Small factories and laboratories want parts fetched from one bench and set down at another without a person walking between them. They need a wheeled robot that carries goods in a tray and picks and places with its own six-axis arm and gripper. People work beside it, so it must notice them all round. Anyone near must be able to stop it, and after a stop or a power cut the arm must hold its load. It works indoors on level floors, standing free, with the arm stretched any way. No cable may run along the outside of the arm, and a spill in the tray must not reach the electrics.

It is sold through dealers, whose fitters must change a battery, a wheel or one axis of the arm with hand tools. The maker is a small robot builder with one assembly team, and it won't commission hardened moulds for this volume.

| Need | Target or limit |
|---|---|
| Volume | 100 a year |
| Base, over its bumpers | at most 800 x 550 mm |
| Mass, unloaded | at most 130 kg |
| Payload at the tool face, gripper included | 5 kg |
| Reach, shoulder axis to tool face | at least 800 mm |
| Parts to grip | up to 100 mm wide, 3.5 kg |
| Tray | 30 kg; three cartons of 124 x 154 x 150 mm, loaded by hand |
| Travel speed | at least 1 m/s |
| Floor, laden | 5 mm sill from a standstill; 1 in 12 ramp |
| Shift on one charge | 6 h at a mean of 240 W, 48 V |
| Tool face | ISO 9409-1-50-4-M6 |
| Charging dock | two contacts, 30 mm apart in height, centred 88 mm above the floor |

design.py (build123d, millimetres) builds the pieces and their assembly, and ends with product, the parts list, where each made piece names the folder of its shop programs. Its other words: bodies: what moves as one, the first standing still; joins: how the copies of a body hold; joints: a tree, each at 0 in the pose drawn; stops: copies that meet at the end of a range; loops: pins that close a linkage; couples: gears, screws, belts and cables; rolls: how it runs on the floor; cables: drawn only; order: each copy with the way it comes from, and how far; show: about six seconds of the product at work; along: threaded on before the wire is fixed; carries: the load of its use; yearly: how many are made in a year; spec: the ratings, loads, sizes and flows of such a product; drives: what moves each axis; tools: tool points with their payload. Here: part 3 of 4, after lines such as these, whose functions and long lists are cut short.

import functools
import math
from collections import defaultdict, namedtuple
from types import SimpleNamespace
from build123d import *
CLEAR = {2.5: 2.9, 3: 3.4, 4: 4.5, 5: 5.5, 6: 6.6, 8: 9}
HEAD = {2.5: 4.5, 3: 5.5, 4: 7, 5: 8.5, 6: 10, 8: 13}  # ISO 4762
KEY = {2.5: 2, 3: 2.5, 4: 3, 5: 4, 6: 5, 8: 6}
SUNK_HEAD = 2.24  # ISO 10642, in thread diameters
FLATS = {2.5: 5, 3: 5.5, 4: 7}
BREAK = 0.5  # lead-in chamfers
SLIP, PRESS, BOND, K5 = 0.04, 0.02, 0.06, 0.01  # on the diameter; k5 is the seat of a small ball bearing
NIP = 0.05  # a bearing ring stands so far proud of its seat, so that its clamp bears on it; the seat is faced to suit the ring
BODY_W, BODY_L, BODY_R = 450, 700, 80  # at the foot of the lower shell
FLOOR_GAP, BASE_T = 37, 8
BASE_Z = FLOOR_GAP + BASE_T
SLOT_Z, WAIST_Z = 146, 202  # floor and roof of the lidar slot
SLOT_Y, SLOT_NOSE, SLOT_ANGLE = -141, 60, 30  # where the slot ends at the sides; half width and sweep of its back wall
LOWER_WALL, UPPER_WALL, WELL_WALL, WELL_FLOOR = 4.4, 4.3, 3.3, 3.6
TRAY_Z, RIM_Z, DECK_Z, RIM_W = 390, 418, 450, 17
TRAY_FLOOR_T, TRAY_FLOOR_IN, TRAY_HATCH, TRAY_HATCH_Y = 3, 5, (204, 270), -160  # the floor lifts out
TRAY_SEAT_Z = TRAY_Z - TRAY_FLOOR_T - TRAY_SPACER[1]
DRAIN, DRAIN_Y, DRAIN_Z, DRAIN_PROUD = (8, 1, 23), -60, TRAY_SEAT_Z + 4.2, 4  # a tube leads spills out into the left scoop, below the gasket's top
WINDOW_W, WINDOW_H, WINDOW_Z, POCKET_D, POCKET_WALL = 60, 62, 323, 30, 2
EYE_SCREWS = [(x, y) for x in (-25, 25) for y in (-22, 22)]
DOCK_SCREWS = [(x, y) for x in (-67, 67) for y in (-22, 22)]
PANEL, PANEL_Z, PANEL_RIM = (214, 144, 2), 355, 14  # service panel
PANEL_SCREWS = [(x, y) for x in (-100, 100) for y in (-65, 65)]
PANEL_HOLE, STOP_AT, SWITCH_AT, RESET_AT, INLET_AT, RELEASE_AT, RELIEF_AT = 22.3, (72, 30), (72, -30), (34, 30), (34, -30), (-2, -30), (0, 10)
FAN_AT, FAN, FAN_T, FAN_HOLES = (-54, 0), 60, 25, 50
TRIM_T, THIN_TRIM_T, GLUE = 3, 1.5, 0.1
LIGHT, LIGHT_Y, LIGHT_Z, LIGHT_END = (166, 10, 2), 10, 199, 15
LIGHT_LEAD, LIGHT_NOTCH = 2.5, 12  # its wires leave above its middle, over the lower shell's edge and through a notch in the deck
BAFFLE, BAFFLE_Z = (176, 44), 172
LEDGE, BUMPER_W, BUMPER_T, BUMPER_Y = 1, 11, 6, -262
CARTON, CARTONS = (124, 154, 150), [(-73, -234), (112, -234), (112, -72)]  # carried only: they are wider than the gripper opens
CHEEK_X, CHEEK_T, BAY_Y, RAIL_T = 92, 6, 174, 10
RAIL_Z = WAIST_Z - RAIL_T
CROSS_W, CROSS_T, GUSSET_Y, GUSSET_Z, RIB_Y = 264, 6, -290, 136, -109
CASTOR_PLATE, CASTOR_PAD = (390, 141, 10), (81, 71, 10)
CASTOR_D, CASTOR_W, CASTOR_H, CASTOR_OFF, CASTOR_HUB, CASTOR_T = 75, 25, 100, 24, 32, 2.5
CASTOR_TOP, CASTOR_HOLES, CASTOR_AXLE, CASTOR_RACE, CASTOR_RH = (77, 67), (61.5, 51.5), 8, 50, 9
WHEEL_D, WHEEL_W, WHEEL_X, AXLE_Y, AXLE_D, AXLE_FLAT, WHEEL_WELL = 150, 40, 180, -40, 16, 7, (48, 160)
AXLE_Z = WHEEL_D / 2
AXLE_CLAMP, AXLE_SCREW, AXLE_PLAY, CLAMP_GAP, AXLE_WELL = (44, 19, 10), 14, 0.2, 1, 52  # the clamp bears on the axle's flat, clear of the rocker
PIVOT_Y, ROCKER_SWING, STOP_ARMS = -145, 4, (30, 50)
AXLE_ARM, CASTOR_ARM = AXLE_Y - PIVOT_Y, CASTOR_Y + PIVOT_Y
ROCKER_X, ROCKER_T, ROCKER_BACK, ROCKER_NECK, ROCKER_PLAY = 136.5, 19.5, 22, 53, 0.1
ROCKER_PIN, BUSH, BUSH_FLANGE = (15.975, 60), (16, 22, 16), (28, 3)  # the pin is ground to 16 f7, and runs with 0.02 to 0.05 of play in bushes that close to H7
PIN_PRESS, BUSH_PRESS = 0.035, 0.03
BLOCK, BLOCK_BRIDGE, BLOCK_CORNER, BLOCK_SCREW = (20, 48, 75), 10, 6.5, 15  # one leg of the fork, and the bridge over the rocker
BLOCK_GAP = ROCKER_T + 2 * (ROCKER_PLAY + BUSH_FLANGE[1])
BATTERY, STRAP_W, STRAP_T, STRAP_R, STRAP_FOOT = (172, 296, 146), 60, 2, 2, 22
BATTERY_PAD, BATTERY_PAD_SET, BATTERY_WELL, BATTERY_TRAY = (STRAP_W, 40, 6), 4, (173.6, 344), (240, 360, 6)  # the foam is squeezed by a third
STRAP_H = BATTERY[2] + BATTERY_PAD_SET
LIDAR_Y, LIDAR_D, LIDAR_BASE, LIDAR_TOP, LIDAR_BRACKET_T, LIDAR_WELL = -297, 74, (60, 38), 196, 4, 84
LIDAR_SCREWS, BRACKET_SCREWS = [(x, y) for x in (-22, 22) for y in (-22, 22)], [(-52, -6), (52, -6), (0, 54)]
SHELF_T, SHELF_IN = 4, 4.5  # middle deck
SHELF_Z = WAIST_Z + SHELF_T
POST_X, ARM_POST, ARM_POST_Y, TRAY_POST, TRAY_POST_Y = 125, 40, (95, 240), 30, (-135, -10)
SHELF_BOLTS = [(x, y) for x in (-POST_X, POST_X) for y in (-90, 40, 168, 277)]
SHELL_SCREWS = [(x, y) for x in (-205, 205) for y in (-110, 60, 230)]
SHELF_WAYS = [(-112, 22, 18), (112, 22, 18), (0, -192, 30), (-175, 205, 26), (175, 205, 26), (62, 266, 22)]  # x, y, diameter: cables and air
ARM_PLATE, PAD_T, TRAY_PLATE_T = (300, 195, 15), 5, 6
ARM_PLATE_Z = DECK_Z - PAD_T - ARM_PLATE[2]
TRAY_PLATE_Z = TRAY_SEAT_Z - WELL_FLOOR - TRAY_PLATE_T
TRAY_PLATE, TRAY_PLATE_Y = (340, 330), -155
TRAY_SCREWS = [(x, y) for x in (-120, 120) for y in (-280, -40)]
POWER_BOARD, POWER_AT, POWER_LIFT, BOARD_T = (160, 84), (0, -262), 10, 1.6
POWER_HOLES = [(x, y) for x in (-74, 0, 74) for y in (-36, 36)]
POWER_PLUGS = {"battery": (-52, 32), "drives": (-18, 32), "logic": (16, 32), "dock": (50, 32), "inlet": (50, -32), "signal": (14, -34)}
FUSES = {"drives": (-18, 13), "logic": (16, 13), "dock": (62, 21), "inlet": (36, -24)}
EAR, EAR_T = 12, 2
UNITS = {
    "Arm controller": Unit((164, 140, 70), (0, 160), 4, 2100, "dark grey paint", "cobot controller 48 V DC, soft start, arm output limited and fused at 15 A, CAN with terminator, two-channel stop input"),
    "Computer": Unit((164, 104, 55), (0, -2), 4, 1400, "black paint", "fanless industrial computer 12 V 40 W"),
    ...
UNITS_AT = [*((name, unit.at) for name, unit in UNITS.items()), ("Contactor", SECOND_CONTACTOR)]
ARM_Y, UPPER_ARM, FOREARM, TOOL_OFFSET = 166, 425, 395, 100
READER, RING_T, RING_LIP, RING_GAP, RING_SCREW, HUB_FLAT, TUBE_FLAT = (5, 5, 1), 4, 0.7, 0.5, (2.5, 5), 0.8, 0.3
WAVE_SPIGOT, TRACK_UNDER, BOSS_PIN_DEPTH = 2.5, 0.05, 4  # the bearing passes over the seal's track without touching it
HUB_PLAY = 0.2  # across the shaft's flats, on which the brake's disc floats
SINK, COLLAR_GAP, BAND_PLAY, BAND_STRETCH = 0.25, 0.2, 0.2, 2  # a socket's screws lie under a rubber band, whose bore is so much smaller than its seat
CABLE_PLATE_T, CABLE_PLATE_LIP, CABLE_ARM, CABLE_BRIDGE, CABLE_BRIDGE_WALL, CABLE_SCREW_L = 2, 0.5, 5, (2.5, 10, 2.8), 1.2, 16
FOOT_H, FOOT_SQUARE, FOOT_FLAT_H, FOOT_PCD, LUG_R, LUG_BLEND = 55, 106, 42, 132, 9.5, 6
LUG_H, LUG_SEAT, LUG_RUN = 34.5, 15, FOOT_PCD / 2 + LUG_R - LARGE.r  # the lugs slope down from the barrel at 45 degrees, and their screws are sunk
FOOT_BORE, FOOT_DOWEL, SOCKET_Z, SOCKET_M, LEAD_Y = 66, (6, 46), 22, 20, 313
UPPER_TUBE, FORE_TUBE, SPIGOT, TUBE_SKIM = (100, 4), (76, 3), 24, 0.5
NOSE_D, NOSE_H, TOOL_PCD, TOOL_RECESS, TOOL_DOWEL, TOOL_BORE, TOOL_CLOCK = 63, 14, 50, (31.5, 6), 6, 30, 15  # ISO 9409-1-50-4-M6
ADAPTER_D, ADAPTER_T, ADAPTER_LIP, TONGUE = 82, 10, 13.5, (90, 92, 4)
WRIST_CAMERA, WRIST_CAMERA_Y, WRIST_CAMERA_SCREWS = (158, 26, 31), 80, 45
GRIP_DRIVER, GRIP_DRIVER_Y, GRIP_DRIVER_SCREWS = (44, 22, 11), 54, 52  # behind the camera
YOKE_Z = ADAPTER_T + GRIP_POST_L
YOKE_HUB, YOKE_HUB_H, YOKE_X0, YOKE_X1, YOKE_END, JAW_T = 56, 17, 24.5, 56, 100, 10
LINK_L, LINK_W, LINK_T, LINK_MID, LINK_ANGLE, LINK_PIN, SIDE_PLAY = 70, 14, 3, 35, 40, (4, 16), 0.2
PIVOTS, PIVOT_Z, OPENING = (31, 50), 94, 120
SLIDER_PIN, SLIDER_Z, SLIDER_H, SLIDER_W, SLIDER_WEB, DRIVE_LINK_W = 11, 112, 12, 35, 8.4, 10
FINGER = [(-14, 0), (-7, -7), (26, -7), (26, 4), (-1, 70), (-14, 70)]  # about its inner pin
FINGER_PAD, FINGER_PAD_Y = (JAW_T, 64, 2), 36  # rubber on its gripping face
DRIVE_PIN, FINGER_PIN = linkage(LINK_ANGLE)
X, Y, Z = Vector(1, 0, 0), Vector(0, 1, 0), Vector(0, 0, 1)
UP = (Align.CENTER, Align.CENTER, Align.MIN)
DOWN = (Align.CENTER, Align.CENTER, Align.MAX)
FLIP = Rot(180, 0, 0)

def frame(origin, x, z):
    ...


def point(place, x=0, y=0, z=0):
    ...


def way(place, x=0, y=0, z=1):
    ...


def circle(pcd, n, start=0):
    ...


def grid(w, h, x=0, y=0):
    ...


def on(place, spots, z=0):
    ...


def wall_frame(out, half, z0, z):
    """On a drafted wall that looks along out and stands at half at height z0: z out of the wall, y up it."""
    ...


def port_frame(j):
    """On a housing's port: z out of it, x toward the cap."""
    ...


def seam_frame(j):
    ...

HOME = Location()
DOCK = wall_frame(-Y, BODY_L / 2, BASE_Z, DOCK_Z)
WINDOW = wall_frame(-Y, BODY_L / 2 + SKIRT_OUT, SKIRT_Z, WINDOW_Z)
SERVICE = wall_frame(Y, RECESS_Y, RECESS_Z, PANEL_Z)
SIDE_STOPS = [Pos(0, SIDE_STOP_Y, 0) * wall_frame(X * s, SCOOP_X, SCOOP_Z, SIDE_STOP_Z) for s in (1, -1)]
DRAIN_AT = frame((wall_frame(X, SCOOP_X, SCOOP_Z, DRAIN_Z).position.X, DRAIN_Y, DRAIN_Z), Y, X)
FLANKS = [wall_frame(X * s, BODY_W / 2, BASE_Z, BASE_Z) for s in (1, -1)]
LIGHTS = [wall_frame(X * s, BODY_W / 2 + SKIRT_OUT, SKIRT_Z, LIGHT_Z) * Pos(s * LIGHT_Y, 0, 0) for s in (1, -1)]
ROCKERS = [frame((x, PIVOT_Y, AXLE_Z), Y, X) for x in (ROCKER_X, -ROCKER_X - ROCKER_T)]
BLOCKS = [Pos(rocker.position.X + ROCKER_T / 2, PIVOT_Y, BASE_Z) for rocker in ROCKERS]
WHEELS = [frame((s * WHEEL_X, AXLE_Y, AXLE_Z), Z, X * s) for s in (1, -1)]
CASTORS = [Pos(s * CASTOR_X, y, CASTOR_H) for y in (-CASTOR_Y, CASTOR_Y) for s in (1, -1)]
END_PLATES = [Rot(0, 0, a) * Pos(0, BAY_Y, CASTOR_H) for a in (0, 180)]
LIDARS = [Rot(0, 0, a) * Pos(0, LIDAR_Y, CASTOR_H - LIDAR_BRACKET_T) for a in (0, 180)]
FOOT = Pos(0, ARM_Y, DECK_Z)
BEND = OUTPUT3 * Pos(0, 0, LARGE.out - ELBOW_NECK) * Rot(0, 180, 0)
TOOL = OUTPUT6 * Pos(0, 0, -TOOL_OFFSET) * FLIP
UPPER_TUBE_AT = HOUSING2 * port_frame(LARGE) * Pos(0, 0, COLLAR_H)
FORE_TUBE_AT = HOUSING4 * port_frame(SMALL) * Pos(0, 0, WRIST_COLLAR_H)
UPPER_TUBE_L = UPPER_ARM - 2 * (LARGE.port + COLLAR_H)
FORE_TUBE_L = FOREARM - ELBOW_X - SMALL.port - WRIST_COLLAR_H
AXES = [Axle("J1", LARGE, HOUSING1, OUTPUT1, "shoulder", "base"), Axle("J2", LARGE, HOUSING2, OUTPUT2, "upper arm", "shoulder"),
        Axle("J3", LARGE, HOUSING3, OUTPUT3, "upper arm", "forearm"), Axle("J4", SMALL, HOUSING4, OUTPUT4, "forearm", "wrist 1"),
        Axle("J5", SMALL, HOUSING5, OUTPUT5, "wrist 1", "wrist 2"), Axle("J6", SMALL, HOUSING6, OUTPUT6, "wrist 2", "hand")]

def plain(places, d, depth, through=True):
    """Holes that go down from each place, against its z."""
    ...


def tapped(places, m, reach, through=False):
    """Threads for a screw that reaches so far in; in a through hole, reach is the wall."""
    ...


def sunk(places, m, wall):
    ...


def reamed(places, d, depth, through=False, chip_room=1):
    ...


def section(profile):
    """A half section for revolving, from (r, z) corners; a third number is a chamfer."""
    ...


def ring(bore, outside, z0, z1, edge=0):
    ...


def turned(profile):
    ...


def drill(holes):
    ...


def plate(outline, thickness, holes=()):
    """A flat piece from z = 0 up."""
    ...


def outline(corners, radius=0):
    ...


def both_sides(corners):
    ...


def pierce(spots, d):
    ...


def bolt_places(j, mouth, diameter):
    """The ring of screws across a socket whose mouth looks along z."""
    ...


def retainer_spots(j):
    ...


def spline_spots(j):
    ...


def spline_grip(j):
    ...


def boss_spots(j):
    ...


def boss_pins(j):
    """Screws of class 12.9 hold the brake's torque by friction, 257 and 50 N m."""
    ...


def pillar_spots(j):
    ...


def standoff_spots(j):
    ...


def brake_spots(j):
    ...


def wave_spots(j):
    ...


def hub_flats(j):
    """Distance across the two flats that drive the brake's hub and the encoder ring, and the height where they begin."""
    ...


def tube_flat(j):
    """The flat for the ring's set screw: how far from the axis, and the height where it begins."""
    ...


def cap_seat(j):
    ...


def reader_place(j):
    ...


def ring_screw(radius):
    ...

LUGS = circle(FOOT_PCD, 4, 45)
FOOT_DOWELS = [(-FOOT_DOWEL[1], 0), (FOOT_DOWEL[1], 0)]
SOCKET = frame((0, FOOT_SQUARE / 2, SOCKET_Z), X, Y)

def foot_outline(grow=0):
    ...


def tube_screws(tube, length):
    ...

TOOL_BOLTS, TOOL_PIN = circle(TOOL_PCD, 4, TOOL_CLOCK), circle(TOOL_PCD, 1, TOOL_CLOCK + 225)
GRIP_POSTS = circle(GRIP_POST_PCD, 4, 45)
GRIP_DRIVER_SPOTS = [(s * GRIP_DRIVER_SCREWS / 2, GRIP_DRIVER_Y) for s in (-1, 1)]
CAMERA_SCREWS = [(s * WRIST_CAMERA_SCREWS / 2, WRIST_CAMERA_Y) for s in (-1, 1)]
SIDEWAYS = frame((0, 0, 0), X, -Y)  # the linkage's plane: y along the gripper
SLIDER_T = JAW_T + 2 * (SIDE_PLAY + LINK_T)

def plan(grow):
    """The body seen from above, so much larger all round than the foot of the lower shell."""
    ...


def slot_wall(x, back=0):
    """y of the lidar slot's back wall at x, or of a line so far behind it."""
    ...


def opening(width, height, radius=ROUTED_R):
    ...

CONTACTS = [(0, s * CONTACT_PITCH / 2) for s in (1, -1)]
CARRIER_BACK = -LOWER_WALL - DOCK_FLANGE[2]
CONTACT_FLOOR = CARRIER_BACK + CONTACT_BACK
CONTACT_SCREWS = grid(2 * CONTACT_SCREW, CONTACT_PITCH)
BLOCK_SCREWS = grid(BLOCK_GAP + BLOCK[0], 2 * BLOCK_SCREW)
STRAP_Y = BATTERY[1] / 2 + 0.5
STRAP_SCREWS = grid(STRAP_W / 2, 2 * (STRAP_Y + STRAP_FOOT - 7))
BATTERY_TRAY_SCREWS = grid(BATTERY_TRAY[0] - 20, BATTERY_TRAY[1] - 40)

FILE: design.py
def rocker_outline():
    """About its pivot: the axle's seat lies behind and is open below, the castor's pad ahead; heel and toe land flat on the base plate and end its swing."""
    swing, tail, seat = math.radians(ROCKER_SWING), AXLE_CLAMP[0] / 2 + 4, CLAMP_GAP - AXLE_FLAT
    heel = [(arm, arm * math.tan(swing) - (AXLE_Z - BASE_Z) / math.cos(swing)) for arm in STOP_ARMS]
    pad, back, front = CASTOR_H + CASTOR_PAD[2] - AXLE_Z, CASTOR_PAD[1] / 2 - CASTOR_ARM, 6 - CASTOR_PAD[1] / 2 - CASTOR_ARM
    with BuildSketch() as flat:
        Polygon(*both_sides(heel)[2:], *heel, (AXLE_ARM - tail, seat), (AXLE_ARM + tail, seat), (AXLE_ARM + tail, ROCKER_BACK), (0, ROCKER_BACK), (back, ROCKER_NECK),
                (front, pad + 10), (front, pad), (back, pad), (back, pad - CASTOR_PAD[2]), align=None)
        fillet([v for v in flat.vertices() if v.X > AXLE_ARM or v.Y > pad + 1], 4)
        with Locations((AXLE_ARM, -AXLE_D / 2)):
            SlotOverall(2 * AXLE_D, AXLE_D + AXLE_PLAY, rotation=90, mode=Mode.SUBTRACT)
    return flat.sketch


AXLE_FACE = frame((AXLE_ARM, -AXLE_FLAT, ROCKER_T / 2), X, -Y)
AXLE_SCREWS = [(-AXLE_SCREW, 0), (AXLE_SCREW, 0)]
ROCKER_HOLES = {"side": reamed([Pos(0, 0, ROCKER_T)], ROCKER_PIN[0] - PIN_PRESS, ROCKER_T, True), "edge": tapped(on(AXLE_FACE, AXLE_SCREWS, -CLAMP_GAP), 6, 9)}
AXLE_CLAMP_HOLES = plain(on(HOME, AXLE_SCREWS, AXLE_CLAMP[2]), CLEAR[6], AXLE_CLAMP[2])


def make_axle_clamp():
    return plate(opening(*AXLE_CLAMP[:2]), AXLE_CLAMP[2], AXLE_CLAMP_HOLES)


def make_rocker():
    return plate(rocker_outline(), ROCKER_T, sum(ROCKER_HOLES.values(), []))


BLOCK_W = BLOCK_GAP + 2 * BLOCK[0]
BLOCK_BORE = frame((0, 0, AXLE_Z - BASE_Z), Y, X)
BUSH_SEATS = [Rot(0, 0, turn) * BLOCK_BORE * Pos(0, 0, -BLOCK_GAP / 2) for turn in (0, 180)]
BLOCK_HOLES = {"side": reamed([BLOCK_BORE * Pos(0, 0, BLOCK_W / 2)], BUSH[1], BLOCK_W, True), "under": tapped([p * FLIP for p in on(HOME, BLOCK_SCREWS)], 6, 20 - BASE_T)}


def block_outline():
    with BuildSketch() as flat:
        Rectangle(BLOCK_W, BLOCK[2], align=(Align.CENTER, Align.MIN))
        RectangleRounded(BLOCK_GAP, 2 * (BLOCK[2] - BLOCK_BRIDGE), BLOCK_CORNER, mode=Mode.SUBTRACT)
    return flat.sketch


def make_pivot_block():
    """A fork over the rocker: both seats are reamed to 22 H7 in one pass, so that they stay in line whatever the welded plate does."""
    with BuildPart() as block:
        extrude(Plane.XZ * block_outline(), BLOCK[1] / 2, both=True)
        drill(sum(BLOCK_HOLES.values(), []))
    return block.part


def make_rocker_bush():
    """Drawn as pressed in on a sizing mandrel; its chamfer leads it in."""
    bore, seat, tail = BUSH[0] / 2 + 0.009, (BUSH[1] + BUSH_PRESS) / 2, BUSH_FLANGE[1] - BUSH[2]
    return turned([(bore, BUSH_FLANGE[1], 0.3), (BUSH_FLANGE[0] / 2, BUSH_FLANGE[1]), (BUSH_FLANGE[0] / 2, 0), (seat, 0), (seat, tail, BREAK), (bore, tail, 0.3)])


def pin_profile(stock=0):
    return [(0, 0), (ROCKER_PIN[0] / 2 + stock, 0, 1 + stock), (ROCKER_PIN[0] / 2 + stock, ROCKER_PIN[1], 1 + stock), (0, ROCKER_PIN[1])]


def make_rocker_pin():
    return turned(pin_profile())


def make_hub_motor_stator():
    rocker = ROCKER_X + ROCKER_T - WHEEL_X
    with BuildPart() as stator:
        revolve(section([(4, rocker - ROCKER_T - 3), (AXLE_D / 2, rocker - ROCKER_T - 3, 1), (AXLE_D / 2, rocker), (11, rocker), (11, -12), (52, -12), (52, 12), (11, 12), (11, 16), (0, 16),
                         (0, -12), (4, -12)]), Axis.Z)
        with Locations((-AXLE_FLAT, 0, rocker)):  # the flat takes the torque
            Box(5, AXLE_D, ROCKER_T + 4, align=(Align.MAX, Align.CENTER, Align.MAX), mode=Mode.SUBTRACT)
    return stator.part


def make_hub_motor_wheel():
    w = WHEEL_W / 2
    with BuildPart() as wheel:
        revolve(section([(11.05, 2 - w), (58, 2 - w), (60, -w), (AXLE_Z, -w), (AXLE_Z, w), (60, w), (58, w - 1), (0, w - 1), (0, 16.1), (11.05, 16.1), (11.05, 13), (53, 13), (53, -13), (11.05, -13)]), Axis.Z)
        fillet([e for e in wheel.edges().filter_by(GeomType.CIRCLE) if e.radius > AXLE_Z - 1], 7)
    return wheel.part


def make_castor_top():
    floor = 2 * CASTOR_T + CASTOR_RH
    with BuildPart() as top:
        extrude(opening(*CASTOR_TOP, 6), CASTOR_T, dir=-Z)
        revolve(section([(0, -1), (23, -1), (23, -CASTOR_T), (18, -CASTOR_T - 4), (5, -CASTOR_T - 4), (5, -floor - 0.2), (7.4, -floor - 0.2), (5, -floor - 2.6), (0, -floor - 2.6)]), Axis.Z)
        drill(plain(on(HOME, grid(*CASTOR_HOLES)), 8.2, CASTOR_T))
    return top.part


CASTOR_HUB_AT = Location((-CASTOR_OFF, 0, CASTOR_D / 2 - CASTOR_H), (90, 0, 0))


def make_castor_fork():
    top = -CASTOR_T - CASTOR_RH
    with BuildPart() as fork:
        with BuildSketch(Plane.YZ):
            with Locations((0, top - CASTOR_H)):
                RectangleRounded(CASTOR_HUB + 2 * CASTOR_T, 2 * CASTOR_H, 2.5 * CASTOR_T)
                RectangleRounded(CASTOR_HUB, 2 * CASTOR_H - 2 * CASTOR_T, 1.5 * CASTOR_T, mode=Mode.SUBTRACT)
        extrude(amount=2 * CASTOR_D, both=True)
        with BuildSketch(Plane.XZ):
            Polygon((CASTOR_RACE / 2, top), (-CASTOR_RACE / 2, top), (-CASTOR_OFF - 11, -60), (-CASTOR_OFF - 7, -72), (-CASTOR_OFF + 6, -72), (CASTOR_RACE / 2, top - CASTOR_RH), align=None)
        extrude(amount=CASTOR_D, both=True, mode=Mode.INTERSECT)
        with Locations((0, 0, top)):
            Cone(CASTOR_RACE / 2, 0.46 * CASTOR_RACE, CASTOR_RH - 4.1, align=UP)
            Cylinder(5.1, 3 * CASTOR_RH, mode=Mode.SUBTRACT)
        with Locations(CASTOR_HUB_AT):
            Cylinder(CASTOR_AXLE / 2, CASTOR_HUB + 2 * CASTOR_T)
        for s in (-1, 1):
            with BuildSketch(CASTOR_HUB_AT * Pos(0, 0, s * (CASTOR_HUB / 2 + CASTOR_T))):
                RegularPolygon(6.5, 6, major_radius=False)
            extrude(amount=5 * s)
    return fork.part


def make_castor_wheel():
    r, w, hub = CASTOR_D / 2, CASTOR_W / 2, CASTOR_HUB / 2 - 0.2
    half = [(CASTOR_AXLE / 2 + 0.1, hub), (9, hub), (9, 5), (25, 5), (25, w), (r, w, 3)]
    return turned([*((p[0], -p[1], *p[2:]) for p in half), *reversed(half)])


def make_battery():
    with BuildPart() as battery:
        extrude(opening(*BATTERY[:2], 8), BATTERY[2])
        fillet(battery.edges().group_by(Axis.Z)[-1], 3)
        with Locations((58, -BATTERY[1] / 2 + 24, BATTERY[2])):  # keyed power socket
            Box(34, 30, 12, align=UP)
    return battery.part


def strap_path():
    """The strap's middle line: y and z."""
    y, low, high = STRAP_Y + STRAP_T / 2, STRAP_T / 2, STRAP_H + STRAP_T / 2
    return [(-STRAP_Y - STRAP_FOOT, low), (-y, low), (-y, high), (y, high), (y, low), (STRAP_Y + STRAP_FOOT, low)]


def make_battery_strap():
    with BuildPart() as strap:
        with BuildLine(Plane.YZ.offset(-STRAP_W / 2)) as path:
            FilletPolyline(*strap_path(), radius=STRAP_R + STRAP_T / 2)
        with BuildSketch(Plane(path.line @ 0, x_dir=X, z_dir=path.line % 0)):
            with Locations((STRAP_W / 2, 0)):
                Rectangle(STRAP_W, STRAP_T)
        sweep(path=path.line)
        drill(plain(on(HOME, STRAP_SCREWS, STRAP_T), 6, STRAP_T))
    return strap.part


def make_battery_pad():
    return plate(opening(*BATTERY_PAD[:2]), BATTERY_PAD[2])


BATTERY_TRAY_HOLES = sunk(on(FLIP, BATTERY_TRAY_SCREWS), 6, BATTERY_TRAY[2]) + tapped(on(HOME, STRAP_SCREWS, BATTERY_TRAY[2]), 5, BATTERY_TRAY[2], True)


def make_battery_tray():
    return plate(opening(*BATTERY_TRAY[:2], 10), BATTERY_TRAY[2], BATTERY_TRAY_HOLES)


def lidar_bracket_rim(grow=0):
    with BuildSketch() as flat:
        add(outline(both_sides([(32, -31), (62, -14), (62, 4), (12, 64)]), 5))
        if grow:
            offset(amount=grow)
    return flat.sketch


def lidar_bracket_outline():
    with BuildSketch() as flat:
        add(lidar_bracket_rim())
        pierce(BRACKET_SCREWS, CLEAR[5])
    return flat.sketch


LIDAR_BRACKET_HOLES = sunk(on(FLIP, LIDAR_SCREWS), 4, LIDAR_BRACKET_T)
LIDAR_HOLES = tapped(on(FLIP, LIDAR_SCREWS), 4, 6)


def make_lidar_bracket():
    return plate(lidar_bracket_outline(), LIDAR_BRACKET_T, LIDAR_BRACKET_HOLES)


def make_lidar():
    r, top = LIDAR_D / 2, LIDAR_TOP - CASTOR_H
    with BuildPart() as lidar:
        extrude(opening(LIDAR_BASE[0], LIDAR_BASE[0], 5), LIDAR_BASE[1])
        revolve(section([(0, LIDAR_BASE[1]), (r, LIDAR_BASE[1]), (r, top - 42), (r - 1.5, top - 42), (r - 1.5, top - 6), (r, top - 6), (r, top, 2), (0, top)]), Axis.Z)
        drill(LIDAR_HOLES)
    return lidar.part


def unit_spots(unit):
    """Its screws, about its middle."""
    w, length, _ = unit.size
    return grid(w - 24, length + EAR) if unit.screws == 4 else [(0, s * (length + EAR) / 2) for s in (-1, 1)]


def make_electronics(name):
    w, length, h = UNITS[name].size
    with BuildPart() as unit:
        extrude(opening(w, length + 2 * EAR, 3), EAR_T)
        extrude(opening(w, length, 2), h)
        with Locations((0, 0, h)):
            Box(w - 8, 12, 6, align=UP)
            if w > 50:
                with GridLocations(12, length / 2 + 6, int(w / 12) - 1, 2):
                    Box(6, length / 2 - 14, 8, mode=Mode.SUBTRACT)
        drill(plain(on(HOME, unit_spots(UNITS[name]), EAR_T), CLEAR[4], EAR_T))
    return unit.part


UNIT_SCREWS = [(at[0] + x, at[1] + y) for name, at in UNITS_AT for x, y in unit_spots(UNITS[name])]
ARM_POSTS = [(s * POST_X, y) for s in (-1, 1) for y in ARM_POST_Y]
TRAY_POSTS = [(s * POST_X, y) for s in (-1, 1) for y in TRAY_POST_Y]
ARM_POST_L, TRAY_POST_L = ARM_PLATE_Z - SHELF_Z, round(TRAY_PLATE_Z - SHELF_Z, 1)


def shelf_outline():
    with BuildSketch() as flat:
        add(plan(-SHELF_IN))
        pierce(SHELF_BOLTS + ARM_POSTS, CLEAR[8])
        pierce(TRAY_POSTS, CLEAR[6])
        pierce(SHELL_SCREWS, 5.5)
        with Locations(*[(s * (BODY_W / 2 - SHELF_IN), LIGHT_Y) for s in (-1, 1)]):  # the light bars' wires come up here
            Circle(LIGHT_NOTCH, mode=Mode.SUBTRACT)
        for x, y, d in SHELF_WAYS:
            pierce([(x, y)], d)
    return flat.sketch


SHELF_HOLES = tapped(on(HOME, UNIT_SCREWS, SHELF_T), 4, SHELF_T, True) + tapped(on(Pos(POWER_AT), POWER_HOLES, SHELF_T), 3, SHELF_T, True)


def make_middle_deck():
    return plate(shelf_outline(), SHELF_T, SHELF_HOLES)


def profile_corners(side):
    """An aluminium profile with a T-slot in each face."""
    h, mouth, lip, wing, floor = side / 2, 0.1 * side + 0.1, 0.1 * side, 0.23 * side, 0.2 * side
    face = [(h, -h + 1), (h, -mouth), (h - lip, -mouth), (h - lip, -wing), (h - lip - 2, -wing), (floor, -mouth)]
    face += [(x, -y) for x, y in reversed(face)]
    return [(x * c - y * s, x * s + y * c) for c, s in ((1, 0), (0, 1), (-1, 0), (0, -1)) for x, y in face]


def post_holes(length, m):
    return tapped([FLIP, Pos(0, 0, length)], m, 2 * m)


def make_arm_post():
    return plate(outline(profile_corners(ARM_POST)), ARM_POST_L, post_holes(ARM_POST_L, 8))


def make_tray_post():
    return plate(outline(profile_corners(TRAY_POST)), TRAY_POST_L, post_holes(TRAY_POST_L, 6))


def arm_plate_holes():
    t = ARM_PLATE[2]
    return (sunk(on(HOME, [(x, y - ARM_Y) for x, y in ARM_POSTS], t), 8, t) + tapped(on(HOME, LUGS, t), 8, t, True)
            + reamed(on(HOME, FOOT_DOWELS, t), FOOT_DOWEL[0] - PRESS, 8, chip_room=0))


def make_arm_plate():
    return plate(opening(*ARM_PLATE[:2], 10), ARM_PLATE[2], arm_plate_holes())


def foot_pad_outline():
    with BuildSketch() as flat:
        add(foot_outline())
        pierce([(0, 0)], FOOT_BORE)
        pierce(LUGS, CLEAR[8])
        pierce(FOOT_DOWELS, FOOT_DOWEL[0] + 0.5)
    return flat.sketch


def make_foot_pad():
    return plate(foot_pad_outline(), PAD_T)


def tray_plate_outline():
    with BuildSketch() as flat:
        with Locations((0, TRAY_PLATE_Y)):
            RectangleRounded(*TRAY_PLATE, 20)
        with Locations((0, TRAY_HATCH_Y - TRAY_HATCH[1] / 2)):  # the hatch, open to the front, where the camera passes
            RectangleRounded(TRAY_HATCH[0], 2 * TRAY_HATCH[1], 12, mode=Mode.SUBTRACT)
    return flat.sketch


TRAY_PLATE_HOLES = sunk(on(HOME, TRAY_POSTS, TRAY_PLATE_T), 6, TRAY_PLATE_T) + tapped(on(HOME, TRAY_SCREWS, TRAY_PLATE_T), 4, TRAY_PLATE_T, True)


def make_tray_plate():
    return plate(tray_plate_outline(), TRAY_PLATE_T, TRAY_PLATE_HOLES)


def power_board_outline():
    with BuildSketch() as flat:
        RectangleRounded(*POWER_BOARD, 3)
        pierce(POWER_HOLES, 3.2)
        pierce(FUSES.values(), 2.4)  # pegs of the fuse holders
    return flat.sketch


def make_power_board():
    return plate(power_board_outline(), BOARD_T)


def make_arm_socket():
    return turned([(5, -10), (SOCKET_M / 2, -10, 0.8), (SOCKET_M / 2, 0), (13, 0), (13, 5, BREAK), (10, 5), (10, 20), (5, 20)])

def make_arm_plug():
    reach = LEAD_Y - ARM_Y - FOOT_SQUARE / 2
    return turned([(10, 6), (13, 6, 1), (13, 26, 1), (11, 26), (11, 46), (8, 52), (8, reach - 18), (5, reach - 18), (5, 20), (10, 20)])


def make_plug_boot():
    """It turns the lead down behind the deck."""
    with BuildPart() as boot:
        with BuildLine(Plane.YZ) as path:
            FilletPolyline((-18, 0), (0, 0), (0, -18), radius=15)
        with BuildSketch(Plane(path.line @ 0, z_dir=path.line % 0)):
            Circle(8)
            pierce([(0, 0)], 10)
        sweep(path=path.line)
    return boot.part


GROMMETS = {"Wheel lead grommet": (SHELF_WAYS[0][2], SHELF_T), "Deck grommet": (SHELF_WAYS[2][2], SHELF_T), "Rear grommet": (SHELF_WAYS[5][2], SHELF_T)}


def make_grommet(hole, wall):
    r = hole / 2
    return turned([(r - 3, 2), (r + 3, 2, 1), (r + 3, 0), (r, 0), (r, -wall), (r + 1, -wall), (r, -wall - 2), (r - 3, -wall - 2)])


# ---------------------------------------------------------------- standard parts
def socket(key, top, deep):
    with BuildSketch(Plane.XY.offset(top)) as hexagon:
        RegularPolygon(key / 2, 6, major_radius=False)
    extrude(hexagon.sketch, deep, dir=-Z, mode=Mode.SUBTRACT)


@functools.cache
def standard(bought):
    """A screw, dowel, nut or insert by its name; a screw's origin is on the face that bears on the work, or on top of a countersunk or set screw."""
    kind, size, *_ = bought.split()
    m, length = (*map(float, size.lstrip("M").split("x")), 0)[:2]
    r, tip = m / 2, [(0, -length), (m / 2, -length, 0.12 * m)]
    with BuildPart() as part:
        if kind == "ISO4762":
            revolve(section([*tip, (r, 0), (HEAD[m] / 2, 0), (HEAD[m] / 2, m, 0.09 * m), (0, m)]), Axis.Z)
            socket(KEY[m], m, 0.55 * m)
        elif kind == "ISO10642":
            revolve(section([*tip, (r, r - SUNK_HEAD * r), (SUNK_HEAD * r, 0), (0, 0)]), Axis.Z)
            socket(0.8 * KEY[m], 0, 0.44 * m)
        elif kind == "ISO7380":
            revolve(section([*tip, (r, 0), (1.9 * r, 0), (1.9 * r, 0.08 * m), (1.65 * r, 0.28 * m), (0.8 * r, 0.55 * m), (0, 0.55 * m)]), Axis.Z)
            socket(0.8 * KEY[m], 0.55 * m, 0.33 * m)
        elif kind == "ISO4026":
            revolve(section([*tip, (r, 0), (0, 0)]), Axis.Z)
            socket(r, 0, 0.65 * m)
        elif kind == "TAPPING":
            revolve(section([(0, -length), (0.2 * r, -length), (r, 0.8 * m - length), (r, 0), (1.9 * r, 0), (1.9 * r, 0.8 * m, 0.3 * m), (0, 0.8 * m)]), Axis.Z)
        elif kind == "ISO2338":
            revolve(section(ring(0, m, 0, length, 0.1 * m)), Axis.Z)
        elif kind == "INSERT":
            revolve(section(ring(m, m + 1, -length, 0)), Axis.Z)
        elif kind == "ISO10511":
            with BuildSketch():
                RegularPolygon(FLATS[m] / 2, 6, major_radius=False)
            extrude(amount=0.8 * m)
            Cylinder(0.47 * FLATS[m], 1.25 * m, align=UP)
            Hole(r)
    return part.part


def make_standoff(m, length, stud):
    with BuildPart() as post:
        with BuildSketch():
            RegularPolygon(FLATS[m] / 2, 6, major_radius=False, rotation=30)
        extrude(amount=length)
        Cylinder(m / 2, stud, align=DOWN)
        with Locations((0, 0, length)):
            Cylinder(m / 2, min(2 * m + 3, length - 2), align=DOWN, mode=Mode.SUBTRACT)
    return post.part


# ---------------------------------------------------------------- where the copies stand, and how they get there
PLACES, BODIES, JOINS, ORDER, FASTENERS = defaultdict(list), defaultdict(list, base=[]), [], [], {}
KINDS = {"ISO4762": "Socket screw", "ISO10642": "Countersunk screw", "ISO7380": "Button screw", "ISO4026": "Set screw", "TAPPING": "Tapping screw",
         "ISO2338": "Dowel", "INSERT": "Insert", "ISO10511": "Lock nut"}


def xyz(v):
    return [round(c, 5) for c in v]


def fit(piece, places, body="base"):
    """Sets copies of a piece on a body, and gives their names."""
    first = len(PLACES[piece])
    PLACES[piece] += places if isinstance(places, list) else [places]
    names = [f"{piece}-{k + 1}" for k in range(first, len(PLACES[piece]))]
    BODIES[body] += names
    return names


def fastener(bought, places, body="base"):
    kind, size = bought.split(maxsplit=1)
    FASTENERS[f"{KINDS[kind]} {size}"] = bought
    return fit(f"{KINDS[kind]} {size}", places, body)


def join(copies, to, how):
    JOINS.extend([copy, to[0], how] for copy in copies)
    return copies


def put(copies, side=None, travel=60):
    return {"put": copies} if side is None else {"put": copies, "from": xyz(side), "travel": travel}


def screws(bought, places, body="base", deep=0):
    """The step that drives screws which lie side by side, so deep in a housing."""
    # Every thread in metal, the posts' and the actuator's too, is locked with a medium anaerobic compound that no join lists
    return put(fastener(bought, places, body), way(places[0]), round(float(bought.split()[1].split("x")[1]) + 10 + deep))


def dowels(size, places, into, body="base"):
    return put(join(fastener("ISO2338 {}x{}".format(*size), places, body), into, "press"), way(places[0]), size[1] + 5)


def group(name, steps):
    """What is put together on the bench first."""
    ORDER.append({"group": name, "steps": steps})
    return [f"@{name}"]


def copies(name, piece):
    return [place * piece for place in PLACES[name]]


def fasteners(name):
    return copies(name, standard(FASTENERS[name]))


# ---------------------------------------------------------------- chassis
def build_frame():
    """The welded frame."""
    base = fit("Base plate", Pos(0, 0, FLOOR_GAP))
    crosses = join(fit("Cross plate", [Rot(0, 0, a) * frame((0, -BAY_Y, BASE_Z), X, -Y) for a in (180, 0)]), base, "weld")
    plates = fit("Castor plate", END_PLATES[0]) + fit("Lidar plate", END_PLATES[1])
    cheeks = join(fit("Cheek", [frame((x, 0, 0), Y, X) for x in (CHEEK_X, -CHEEK_X - CHEEK_T)]), base, "weld")
    ribs = join(fit("Frame rib", [frame((0, RIB_Y, 0), X, -Y), frame((0, RIB_Y - CROSS_T, 0), -X, Y)]), base, "weld")
    rails = fit("Rail", [Pos(0, 0, RAIL_Z), Pos(0, 0, WAIST_Z) * Rot(0, 180, 0)])
    for k in (0, 1):
        join(crosses[k:k + 1] + cheeks, plates[k:], "weld")
        join([rails[k], ribs[k]], cheeks[k:], "weld")
        join([ribs[k]], rails[k:], "weld")
    ORDER.extend([put(base), put(crosses, Z), put(plates, Z), put(cheeks, Z, 160), put(ribs, Z, 160), put(rails, Z)])


def build_rockers():
    for side, s, place, rocker, castor in zip(SIDES, (1, -1), BLOCKS, ROCKERS, CASTORS):
        body = f"{side} rocker"
        arm, block = fit("Rocker", rocker, body), fit("Pivot block", place)
        fork = group(f"{side} block", [put(block), *({"put": join(fit("Rocker bush", place * seat), block, "press"), "path": [xyz(way(seat) * (BUSH[2] - 1)), [0, 45, 0]]} for seat in BUSH_SEATS)])
        steps = [put(arm), put(join(fit("Castor pad", castor, body), arm, "weld"), -Z, 20), put(fork, Z, 90),
                 put(join(fit("Rocker pin", rocker * Pos(0, 0, (ROCKER_T - ROCKER_PIN[1]) / 2), body), arm, "press"), X, 70)]
        ORDER.extend([put(group(body, steps), X * s, 130), screws("ISO10642 M6x20", [p * FLIP for p in on(place, BLOCK_SCREWS, -BASE_T)])])


CASTOR_BODIES = ("left rocker", "right rocker", "base", "base")


def build_from_below():
    """What wears or ages goes in last and comes out the same way, with the base jacked up by its plate and standing on four screw-in legs."""
    for k, (place, body) in enumerate(zip(CASTORS, CASTOR_BODIES), 1):
        trailing = place * Rot(0, 0, -90)
        castor = fit("Castor top", place, body) + fit("Castor fork", trailing, f"castor {k}") + fit("Castor wheel", trailing * CASTOR_HUB_AT, f"castor wheel {k}")
        ORDER.extend([put(castor, -Z, 110), screws("ISO4762 M8x12", on(place * FLIP, grid(*CASTOR_HOLES), CASTOR_T), body)])
    for side, rocker, wheel in zip(SIDES, ROCKERS, WHEELS):
        body, clamp = f"{side} rocker", rocker * AXLE_FACE
        ORDER.extend([put(fit("Hub motor stator", wheel, body) + fit("Hub motor wheel", wheel, f"{side} wheel"), -Z, 130),
                      put(fit("Axle clamp", clamp, body), -Z), screws("ISO4762 M6x20", on(clamp, AXLE_SCREWS, AXLE_CLAMP[2]), body)])
    floor, pads = Pos(0, 0, FLOOR_GAP), [(0, s * (BATTERY[1] / 2 - BATTERY_PAD[1] / 2 - 4)) for s in (-1, 1)]
    strap = fit("Battery strap", floor)
    padded = group("battery strap", [put(strap), put(join(fit("Battery pad", on(floor, pads, BATTERY[2])), strap, "glue"), -Z, 160)])
    battery = group("battery", [put(fit("Battery tray", floor * Pos(0, 0, -BATTERY_TRAY[2]))), put(fit("Battery", floor), Z), put(padded, Z, 170),
                                screws("ISO4762 M5x8", on(floor, STRAP_SCREWS, STRAP_T))])
    ORDER.extend([put(battery, -Z, 180), screws("ISO10642 M6x12", on(floor * FLIP, BATTERY_TRAY_SCREWS, BATTERY_TRAY[2]))])
    for end, place in zip(("front", "rear"), LIDARS):
        lidar = group(f"{end} lidar", [put(fit("Lidar bracket", place)), put(fit("Lidar", place * Pos(0, 0, LIDAR_BRACKET_T)), Z), screws("ISO10642 M4x10", on(place * FLIP, LIDAR_SCREWS))])
        ORDER.extend([put(lidar, -Z, 180), screws("ISO4762 M5x12", [p * FLIP for p in on(place, BRACKET_SCREWS)])])


def baffle_place(s):
    out, middle = Vector(s * math.sin(math.radians(SLOT_ANGLE)), -math.cos(math.radians(SLOT_ANGLE))), (SLOT_NOSE + BODY_W / 2) / 2 - 2
    spot = Vector(s * middle, slot_wall(middle))
    return wall_frame(out, spot.dot(out), SLOT_Z, BAFFLE_Z) * Pos(spot.dot(Z.cross(out)), 0, GLUE / 4)


TERMINALS = [DOCK * Pos(x, y, CARRIER_BACK) * FLIP * Rot(0, 0, 180 * (x < 0)) for x, y in CONTACT_SCREWS]


def build_lower_shell():
    shell = fit("Lower shell", HOME)
    contacts = group("charging contacts", [
        put(fit("Contact carrier", DOCK)), put(fit("Contact plate", on(DOCK, CONTACTS, CONTACT_FLOOR)), way(DOCK), 20),
        put(fit("Contact sleeve", on(DOCK, CONTACT_SCREWS, CARRIER_BACK)), -way(DOCK), 20), put(fit("Ring terminal", TERMINALS), -way(DOCK), 20),
        screws("ISO4762 M4x10", [p * Pos(0, 0, 1) for p in TERMINALS])])
    steps = [put(shell), put(join(fastener("INSERT M4x4", on(HOME, SHELL_SCREWS, WAIST_Z)), shell, "press"), Z, 10),
             put(contacts, -way(DOCK), 30), screws("ISO7380 M3x12", on(DOCK, DOCK_SCREWS))]
    for s, flank in zip((1, -1), FLANKS):
        for piece, t in (("Side trim", TRIM_T), ("Trim end", TRIM_T), ("Trim bar", THIN_TRIM_T), ("Sill trim", THIN_TRIM_T)):
            steps.append(put(join(fit(piece, flank * Pos(0, 0, GLUE) * (HOME if s > 0 else Pos(0, 0, t) * Rot(0, 180, 0))), shell, "glue"), way(flank), 20))
        steps.append(put(join(fit("Baffle", baffle_place(s)), shell, "glue"), way(baffle_place(s)), 20))
    ORDER.extend([put(group("lower shell", steps), Z, 170), put(join(fit("Rear bumper", Pos(0, 0, BASE_Z)), shell, "glue"), Y, 160),
                  put(join(fit("Front bumper", Pos(0, 0, BASE_Z - BUMPER_T)), ["Base plate-1"], "glue"), -Y, 110)])


POWER = Pos(*POWER_AT, SHELF_Z + POWER_LIFT)


def build_middle_deck():
    under, feet, ways = Pos(0, 0, WAIST_Z), POWER_HOLES, [Pos(x, y, SHELF_Z) for x, y, _ in SHELF_WAYS]
    deck = group("middle deck", [
        put(fit("Middle deck", under)), put(fit("Wheel lead grommet", ways[:2]) + fit("Deck grommet", ways[2]) + fit("Rear grommet", ways[5]), Z, 15),
        put([copy for name, at in UNITS_AT for copy in fit(name, Pos(*at, SHELF_Z))], Z),
        screws("ISO4762 M4x6", on(HOME, UNIT_SCREWS, SHELF_Z + EAR_T)),
        put(fit("Power board standoff", on(POWER, feet, -POWER_LIFT)), Z, 15), put(fit("Power board", POWER), Z), screws("ISO4762 M3x6", on(POWER, feet, BOARD_T)),
        put(fit("Arm post", on(HOME, ARM_POSTS, SHELF_Z)) + fit("Tray post", on(HOME, TRAY_POSTS, SHELF_Z)), Z),
        screws("ISO4762 M8x20", [p * FLIP for p in on(under, ARM_POSTS)]), screws("ISO4762 M6x16", [p * FLIP for p in on(under, TRAY_POSTS)])])
    arm_plate = fit("Arm plate", Pos(0, ARM_Y, ARM_PLATE_Z))
    ORDER.extend([put(deck, Z), screws("ISO4762 M8x12", on(HOME, SHELF_BOLTS, SHELF_Z)), screws("ISO7380 M4x8", on(HOME, SHELL_SCREWS, SHELF_Z)),
                  put(fit("Tray plate", Pos(0, 0, TRAY_PLATE_Z)), Z), screws("ISO10642 M6x16", on(HOME, TRAY_POSTS, TRAY_PLATE_Z + TRAY_PLATE_T)),
                  put(arm_plate, Z), screws("ISO10642 M8x30", on(HOME, ARM_POSTS, DECK_Z - PAD_T)),
                  dowels((FOOT_DOWEL[0], 20), on(FOOT, FOOT_DOWELS, -PAD_T - 8), arm_plate), put(fit("Foot pad", FOOT * Pos(0, 0, -PAD_T)), Z)])


PANEL_UNITS = {"Stop button": STOP_AT, "Main switch": SWITCH_AT, "Reset button": RESET_AT, "Charging socket": INLET_AT, "Brake release": RELEASE_AT}
EYE = WINDOW * Pos(0, 0, -POCKET_D)


def build_upper_shell():
    shell, out, face = fit("Upper shell", HOME), way(SERVICE), SERVICE * Pos(0, 0, PANEL[2])
    pocket = join(fit("Camera pocket", WINDOW), shell, "glue")
    eye = group("front camera", [put(pocket), put(fit("Front camera", EYE), -way(WINDOW), 30), screws("TAPPING 2.9x9.5", on(EYE * FLIP, EYE_SCREWS, 3))])
    well, drain = join(fit("Tray well", HOME), shell, "glue"), fit("Drain tube", DRAIN_AT * Pos(0, 0, DRAIN_PROUD - DRAIN[2]))
    cover = group("upper shell", [
        put(shell), put(well, -Z, 240), put(join(join(drain, shell, "glue"), well, "glue"), X, 30),
        *(step for p in SIDE_STOPS for step in (put(fit("Stop button", p) + fit("Stop button head", p), way(p)), put(fit("Panel nut", p * Pos(0, 0, -UPPER_WALL - 5)), -way(p)))),
        put(eye, -way(WINDOW), 20), put(join(fastener("INSERT M4x4", on(SERVICE, PANEL_SCREWS)), shell, "press"), out, 10),
        *(put(join(fit("Light bar", p), shell, "glue"), way(p), 20) for p in LIGHTS)])
    units = [copy for name, at in PANEL_UNITS.items() for copy in fit(name, face * Pos(*at))] + fit("Stop button head", face * Pos(*STOP_AT))
    panel = group("service panel", [
        put(fit("Service panel", SERVICE)), put(units, out), put(fit("Panel nut", on(SERVICE, PANEL_UNITS.values(), -5)), -out),
        put(join(fit("Strain relief", face * Pos(*RELIEF_AT)), ["Service panel-1"], "snap"), out, 20),
        put(fit("Fan", SERVICE * Pos(*FAN_AT)), -out), put(fit("Fan filter", face * Pos(*FAN_AT)), out),
        screws("ISO7380 M4x12", on(face, grid(FAN_HOLES, FAN_HOLES, *FAN_AT), 4))])
    ORDER.extend([put(cover, Z, 280), put(panel, out, 100), screws("ISO7380 M4x6", on(face, PANEL_SCREWS))])


def build_tray():
    floor, gasket = fit("Tray floor", Pos(0, 0, TRAY_Z - TRAY_FLOOR_T)), join(fit("Tray gasket", Pos(0, 0, TRAY_SEAT_Z)), ["Tray well-1"], "glue")
    ORDER.extend([put(gasket, Z), put(fit("Tray spacer", on(HOME, TRAY_SCREWS, TRAY_SEAT_Z)), Z), put(floor, Z),
                  screws("ISO10642 M4x16", on(HOME, TRAY_SCREWS, TRAY_Z)), put(join(fit("Carton", on(HOME, CARTONS, TRAY_Z)), floor, "rests"), Z)])


# ---------------------------------------------------------------- arm
def joint_piece(a, piece, place, body, z=0):
    return fit(f"{a.size.name} {piece}", place * Pos(0, 0, z), body)


def bearing(a, name, z, inner, outer):
    """Both rings of a bearing, each on its body."""
    return joint_piece(a, f"{name} inner ring", a.housing, inner, z), joint_piece(a, f"{name} outer ring", a.housing, outer, z)


def keyed(a):
    """The cable tube's flat and the output ring's set screw look between the board's tall parts, over the low side of the seam."""
    return a.housing * Rot(0, 0, a.size.key_angle - 180)


def bearing_steps(a):
    """A housing with its output bearing, retainer and seal, and the output flange with the tube in which the wires cross the joint."""
    j, up = a.size, way(a.housing)
    shell, retainer, flange = joint_piece(a, "housing", a.housing, a.stands), joint_piece(a, "retainer", a.housing, a.stands), joint_piece(a, "output flange", a.output, a.turns)
    inner, outer = bearing(a, "output bearing", j.z_roller, a.turns, a.stands)
    output = group(f"{a.name} output", [put(flange), dowels(j.boss_pin, on(a.output, boss_pins(j), j.z_disc - NIP - BOSS_PIN_DEPTH), flange, a.turns),
                                        put(join(joint_piece(a, "cable tube", keyed(a), a.turns), flange, "press"), up, 50)])
    return shell, [put(shell), put(inner + outer, -up, 40), put(retainer, -up, 30),
                   put(join(joint_piece(a, "output seal", a.housing, a.stands, j.z_end + 0.2), retainer, "press"), -up, 30),
                   screws(f"ISO10642 M{j.retainer_m}x{j.retainer_l}", on(a.housing * FLIP, retainer_spots(j), -j.z_end), a.stands), put(output, -up, 160)]


def reader_places(a):
    j = a.size
    under = a.housing * reader_place(j)
    return [under * FLIP, under * Pos(0, 0, BOARD_T)]


def build_joint(a):
    """Each joint is built, set and run in on the bench: gear, motor, brake, encoders and board go in from the cap's side. Gives its housing and the group."""
    shell, steps = bearing_steps(a)
    j, h, up, body, spin = a.size, a.housing, way(a.housing), a.stands, f"{a.name} rotor"
    still, spins = lambda piece, z=0: joint_piece(a, piece, h, body, z), lambda piece, z=0: joint_piece(a, piece, h, spin, z)
    turns, small, flange_top = lambda piece, z=0: joint_piece(a, piece, a.output, a.turns, z), f"ISO4762 M{j.m}x", j.z_motor + j.cup_flange[1]
    shaft, carrier, cup, board = spins("rotor shaft"), still("bearing plate"), still("motor cup"), still("driver board", j.z_board)
    front, rear = bearing(a, "front bearing", j.z_motor - j.front[2], spin, body), bearing(a, "rear bearing", j.z_floor, spin, body)
    wave, flex, stack, magnets = spins("wave generator"), turns("flexspline"), still("stator", j.z_stack), spins("rotor", j.z_stack)
    guide = bearing(a, "tube bearing", j.z_guide, a.turns, spin)  # sealed: it keeps the gear's grease out of the shaft
    join(front[0] + rear[0] + guide[1], shaft, "press")
    carrier_set = group(f"{a.name} bearing plate", [put(carrier), put(join(still("gear seal", j.z_plate), carrier, "press"), -up, 15)])
    rotor_set = group(f"{a.name} rotor set", [
        put(shaft), put(join(magnets, shaft, "glue"), up, 80), put(rear[0] + rear[1], up, 40), put(front[0] + front[1], -up, 20), put(guide[0] + guide[1], -up, 50),
        put(carrier_set, -up, 30), put(wave, -up, 20), screws(f"{small}{j.wave_l}", on(h * FLIP, wave_spots(j), j.wave_web - j.z_shaft), spin)])
    # A key reaches the motor ring's set screw between the pillars.
    motor_ring, output_ring, set_screw = h * Pos(0, 0, j.z_rotor_ring) * Rot(0, 0, 90), keyed(a) * Pos(0, 0, j.z_output_ring), "ISO4026 M{}x{}".format(*RING_SCREW)
    stator_set = group(f"{a.name} stator set", [put(cup), put(join(stack, cup, "glue") + still("windings", j.z_stack), -up, 50)])
    readers = join(fit("Encoder reader", reader_places(a), body), board, "solder")
    board_set = group(f"{a.name} board", [put(board), put(readers[:1], -up, 10), put(readers[1:], up, 10)])
    steps.extend([
        put(turns("clamp disc"), up, 140), put(flex, up, 140),
        screws(f"ISO4762 M{j.boss_m}x{j.boss_l} 12.9", on(a.output, boss_spots(j), j.z_boss + j.boss[2]), a.turns, 120),
        put(still("circular spline"), up, 120), put(rotor_set, up, 120),
        screws(f"ISO4762 M{j.spline_m}x{j.spline_l}", on(h, spline_spots(j), j.z_plate + spline_grip(j)), body, 90),
        put(stator_set, up, 100), screws(f"{small}{j.cup_screw_l}", on(h, circle(j.cup_pcd, 3), flange_top), body, 80),
        put(fit(f"{j.name} pillar", on(h, pillar_spots(j), flange_top), body), up, 90),
        put(still("brake", j.z_back) + spins("brake disc", j.z_back), up, 50),
        screws(f"{small}{j.brake_l}", on(h, brake_spots(j), j.z_back + j.brake[2]), body),
        put(joint_piece(a, "motor encoder ring", motor_ring, spin), up, 30), screws(set_screw, [motor_ring * ring_screw((hub_flats(j)[0] - HUB_PLAY) / 2 + RING_SCREW[1])], spin),
        put(fit(f"{j.name} standoff", on(h, standoff_spots(j), j.z_back), body), up, 40), put(board_set, up, 30),
        put(joint_piece(a, "output encoder ring", output_ring, a.turns), up, 20), screws(set_screw, [output_ring * ring_screw(tube_flat(j)[0] + RING_SCREW[1])], a.turns),
        put(still("cable plate"), up, 20), screws(f"ISO7380 M{j.m}x{CABLE_SCREW_L}", on(h, standoff_spots(j), j.z_wires), body)])
    MOTORS[a.name] = SimpleNamespace(stator=stack[0], rotor=magnets[0], wave=wave[0], flex=flex[0])
    return shell, group(a.name, steps)


def cap_steps(a):
    j, up = a.size, way(a.housing)
    return [put(fit(f"{j.name} gasket", a.housing * seam_frame(j), a.stands), up, 70), put(joint_piece(a, "cap", a.housing, a.stands), up, 70),
            screws(f"ISO4762 M{j.m}x{j.cap_screw_l}", on(a.housing, pillar_spots(j), cap_seat(j)), a.stands)]


def plug_in(a, mouth, owner, body, comes, side):
    """Dowel, what comes, screws and band at the socket of the piece owner. side: 1 if what comes goes into the socket, -1 if it brings the socket."""
    j = a.size
    dowel = dowels(j.dowel, on(mouth, [(j.dowel_r, 0)], -j.socket - j.dowel[1] / 2), owner, body)
    if side > 0:
        ORDER.append(dowel)
    else:
        comes = group(f"{owner[0]} with its dowel", [put(comes), dowel])
    ORDER.extend([put(comes, way(mouth) * side, 40), *(screws(f"ISO10642 M{j.bolt}x{j.bolt_l}", [p], body) for p in bolt_places(j, mouth, j.band[0] - 2 * SINK)),
                  {"put": join(fit(f"{j.name} band", mouth, body), owner, "press"), "in_place": "opened"}])


def locking_steps(bought, at, tube, length, body):
    return [screws(bought, [at * p for p in tube_screws(tube, length)[k::2]], body) for k in (0, 1)]


def link(name, body, at, tube, length, ends, bought):
    """A tube with a piece bonded into each end, clocked in a jig."""
    pipe = fit(name, at, body)
    return group(name, [put(pipe), *(put(join(end, pipe, "glue"), way(at) * s, 40) for end, s in zip(ends, (-1, 1))), *locking_steps(bought, at, tube, length, body)])


def build_arm():
    """Joints and links are plugged together from the foot outward, and each cap goes on when its wires are in."""
    j1, j2, j3, j4, j5, j6 = AXES
    port, output = lambda a: a.housing * port_frame(a.size), lambda a: a.output * Pos(0, 0, a.size.out)
    foot, elbow, nose = fit("Foot", FOOT), fit("Elbow", BEND, j3.turns), fit("Tool flange", TOOL, j6.turns)
    plug = fit("Arm plug", FOOT * SOCKET) + fit("Plug boot", Pos(0, LEAD_Y, DECK_Z + SOCKET_Z))
    ORDER.extend([put(foot, Z), screws("ISO4762 M8x35", on(FOOT, LUGS, LUG_SEAT)), put(fit("Arm socket", FOOT * SOCKET), Y, 20), put(plug, Y, 30)])
    shells, units = zip(*map(build_joint, AXES))
    collars = [fit(name, port(a), a.stands) for name, a in (("Shoulder collar", j2), ("Elbow collar", j3), ("Wrist collar", j4))]
    upper_arm = link("Upper arm tube", j2.stands, UPPER_TUBE_AT, UPPER_TUBE, UPPER_TUBE_L, collars[:2], "ISO10642 M4x12")
    forearm = link("Forearm tube", j3.turns, FORE_TUBE_AT, FORE_TUBE, FORE_TUBE_L, (collars[2], elbow), "ISO10642 M3x10")
    for a, place, owner, comes, side in ((j1, output, foot, units[0], 1), (j2, output, shells[0], units[1], 1), (j2, port, shells[1], upper_arm, 1),
                                         (j3, port, shells[2], units[2], -1), (j3, output, elbow, forearm, -1), (j4, port, shells[3], units[3], -1),
                                         (j4, output, shells[4], units[4], -1), (j5, output, shells[5], units[5], -1), (j6, output, nose, nose, -1)):
        plug_in(a, place(a), owner, a.stands if place is port else a.turns, comes, side)
    for a in AXES:
        ORDER.extend(cap_steps(a))


# ---------------------------------------------------------------- gripper
JAWS = [TOOL * Rot(0, 0, a) * SIDEWAYS for a in (0, 180)]
TONGUE_FACE = TOOL * Pos(0, 0, TONGUE[2] - ADAPTER_LIP)


def link_pins(jaw, spots, plates, body):
    pins = fastener("ISO2338 {}x{}".format(*LINK_PIN), on(jaw, spots, -LINK_PIN[1] / 2), body)
    for one in plates:
        join(pins, [one], "press")
    return pins


def jaw_steps(side, jaw, slider):
    """A parallelogram of two pairs of links keeps the finger square; the drive link pulls the inner pair."""
    out, steps = way(jaw), []
    slant = math.degrees(math.atan2(DRIVE_PIN[0] - SLIDER_PIN, DRIVE_PIN[1] - SLIDER_Z))
    steps.append(put(fit("Drive link", jaw * Pos(SLIDER_PIN, SLIDER_Z, -JAW_T / 2) * Rot(0, 0, -slant), f"{side} drive link"), way(jaw, 1, 0, 0), 30))
    steps.append(put(link_pins(jaw, [(SLIDER_PIN, SLIDER_Z)], slider, "rod"), out, 25))
    finger, face = fit("Finger", jaw * Pos(*FINGER_PIN, -JAW_T / 2), f"{side} finger"), jaw * Pos(FINGER_PIN) * Pos(FINGER[0][0], FINGER_PAD_Y) * Rot(0, -90, 0)
    padded = group(f"{side} finger", [put(finger), put(join(fit("Finger pad", face, f"{side} finger"), finger, "glue"), way(face), 10)])
    steps.append(put(padded, way(TOOL), 30))
    for pair, x, holes in zip(("inner", "outer"), PIVOTS, ((0, LINK_MID, LINK_L), (0, LINK_L))):
        link, body = jaw * Pos(x, PIVOT_Z) * Rot(0, 0, -LINK_ANGLE), f"{side} {pair} links"
        plates = fit("Finger link", [link * Pos(0, 0, z) for z in (-SLIDER_T / 2, SLIDER_T / 2 - LINK_T)], body)
        steps += [put(plates[:1], -out, 20), put(link_pins(link, [(0, y) for y in holes], plates, body), out, 25), put(plates[1:], out, 20)]
    return steps


def build_gripper():
    ahead = way(TOOL)
    adapter = group("adapter", [
        put(fit("Gripper adapter", TOOL, "hand")), put(fit("Gripper driver", TONGUE_FACE * Pos(0, GRIP_DRIVER_Y), "hand"), ahead, 30),
        screws("ISO4762 M3x6", on(TONGUE_FACE, GRIP_DRIVER_SPOTS, EAR_T), "hand"), put(fit("Wrist camera", TONGUE_FACE * Pos(0, WRIST_CAMERA_Y), "hand"), ahead, 40),
        screws("ISO4762 M3x8", [p * FLIP for p in on(TOOL, CAMERA_SCREWS, -ADAPTER_LIP)], "hand")])
    yoke = group("yoke", [put(fit("Gripper yoke", TOOL, "hand")), put(fit("Actuator case", TOOL, "hand") + fit("Gripper rod", TOOL, "rod"), -ahead, 80)])
    slider = fit("Slider", TOOL * Pos(0, 0, SLIDER_Z), "rod")
    ORDER.extend([
        dowels((TOOL_DOWEL, 10), on(TOOL, TOOL_PIN, -6), ["Tool flange-1"], "hand"), put(adapter, ahead, 30), screws("ISO4762 M6x12", on(TOOL, TOOL_BOLTS, 3.5), "hand"),
        put(fit("Gripper post", on(TOOL, GRIP_POSTS, ADAPTER_T), "hand"), ahead, 20), put(yoke, ahead, 90), screws("ISO4762 M4x20", on(TOOL, GRIP_POSTS, YOKE_Z + 12.5), "hand"),
        put(slider, ahead, 30), put(fastener("ISO10511 M4", TOOL * Pos(0, 0, SLIDER_Z + SLIDER_H / 2), "rod"), ahead, 20)])
    for side, jaw in zip(SIDES, JAWS):
        ORDER.extend(jaw_steps(side, jaw, slider))


SIDES, MOTORS = ("left", "right"), {}
build_frame()
build_rockers()
build_lower_shell()
build_middle_deck()
build_upper_shell()
build_from_below()
build_arm()
build_gripper()
build_tray()


# ---------------------------------------------------------------- cables
def lead(d, corners, finish="black rubber"):
    """A cable in straight runs from corner to corner, each a body and a point, with its bends rounded."""
    spots = [Vector(spot) for _, spot in corners]
    runs = [b - a for a, b in zip(spots, spots[1:])]
    through = [[corners[0][0], xyz(spots[0]), xyz(runs[0].normalized())]]
    for k, (before, after) in enumerate(zip(runs, runs[1:]), 1):
        room = min(before.length * (0.98 if k == 1 else 0.49), after.length * (0.98 if k == len(runs) - 1 else 0.49))
        back = min(max(3.6 * d * math.tan(math.radians(before.get_angle(after)) / 2), d), room)
        through += [[corners[k][0], xyz(spots[k] + run.normalized() * back * s), xyz(run.normalized())] for run, s in ((before, -1), (after, 1))]
    return {"d": d, "finish": finish, "through": through + [[corners[-1][0], xyz(spots[-1]), xyz(runs[-1].normalized())]]}


def fixed(*spots):
    return [("base", spot) for spot in spots]


def terminal(name, share=0, at=None):
    """A place on a unit's terminal strip, so far along from its middle to its end."""
    (w, _, h), (x, y) = UNITS[name].size, at or UNITS[name].at
    return Vector(x + share * (w / 2 - 7), y, SHELF_Z + h + 6)


def power_plug(name, x=0):
    return point(POWER, POWER_PLUGS[name][0] + x, POWER_PLUGS[name][1], BOARD_T)


def over(start, z, *spots):
    """Up from a terminal to the height z, and on from there over the spots."""
    return fixed(start, *((x, y, z) for x, y, *_ in (start, *spots)))


def bridge(d, start, z, *spots, finish="black rubber"):
    """From one terminal up, across and down to another."""
    return lead(d, over(start, z, *spots) + fixed(spots[-1]), finish)


def to_panel(d, start, z, spots, at, deep, x=0, y=0):
    back = SERVICE * Pos(at[0] + x, at[1] + y, PANEL[2] - deep)
    return lead(d, over(start, z, *spots) + fixed(point(back, z=-40), back.position))
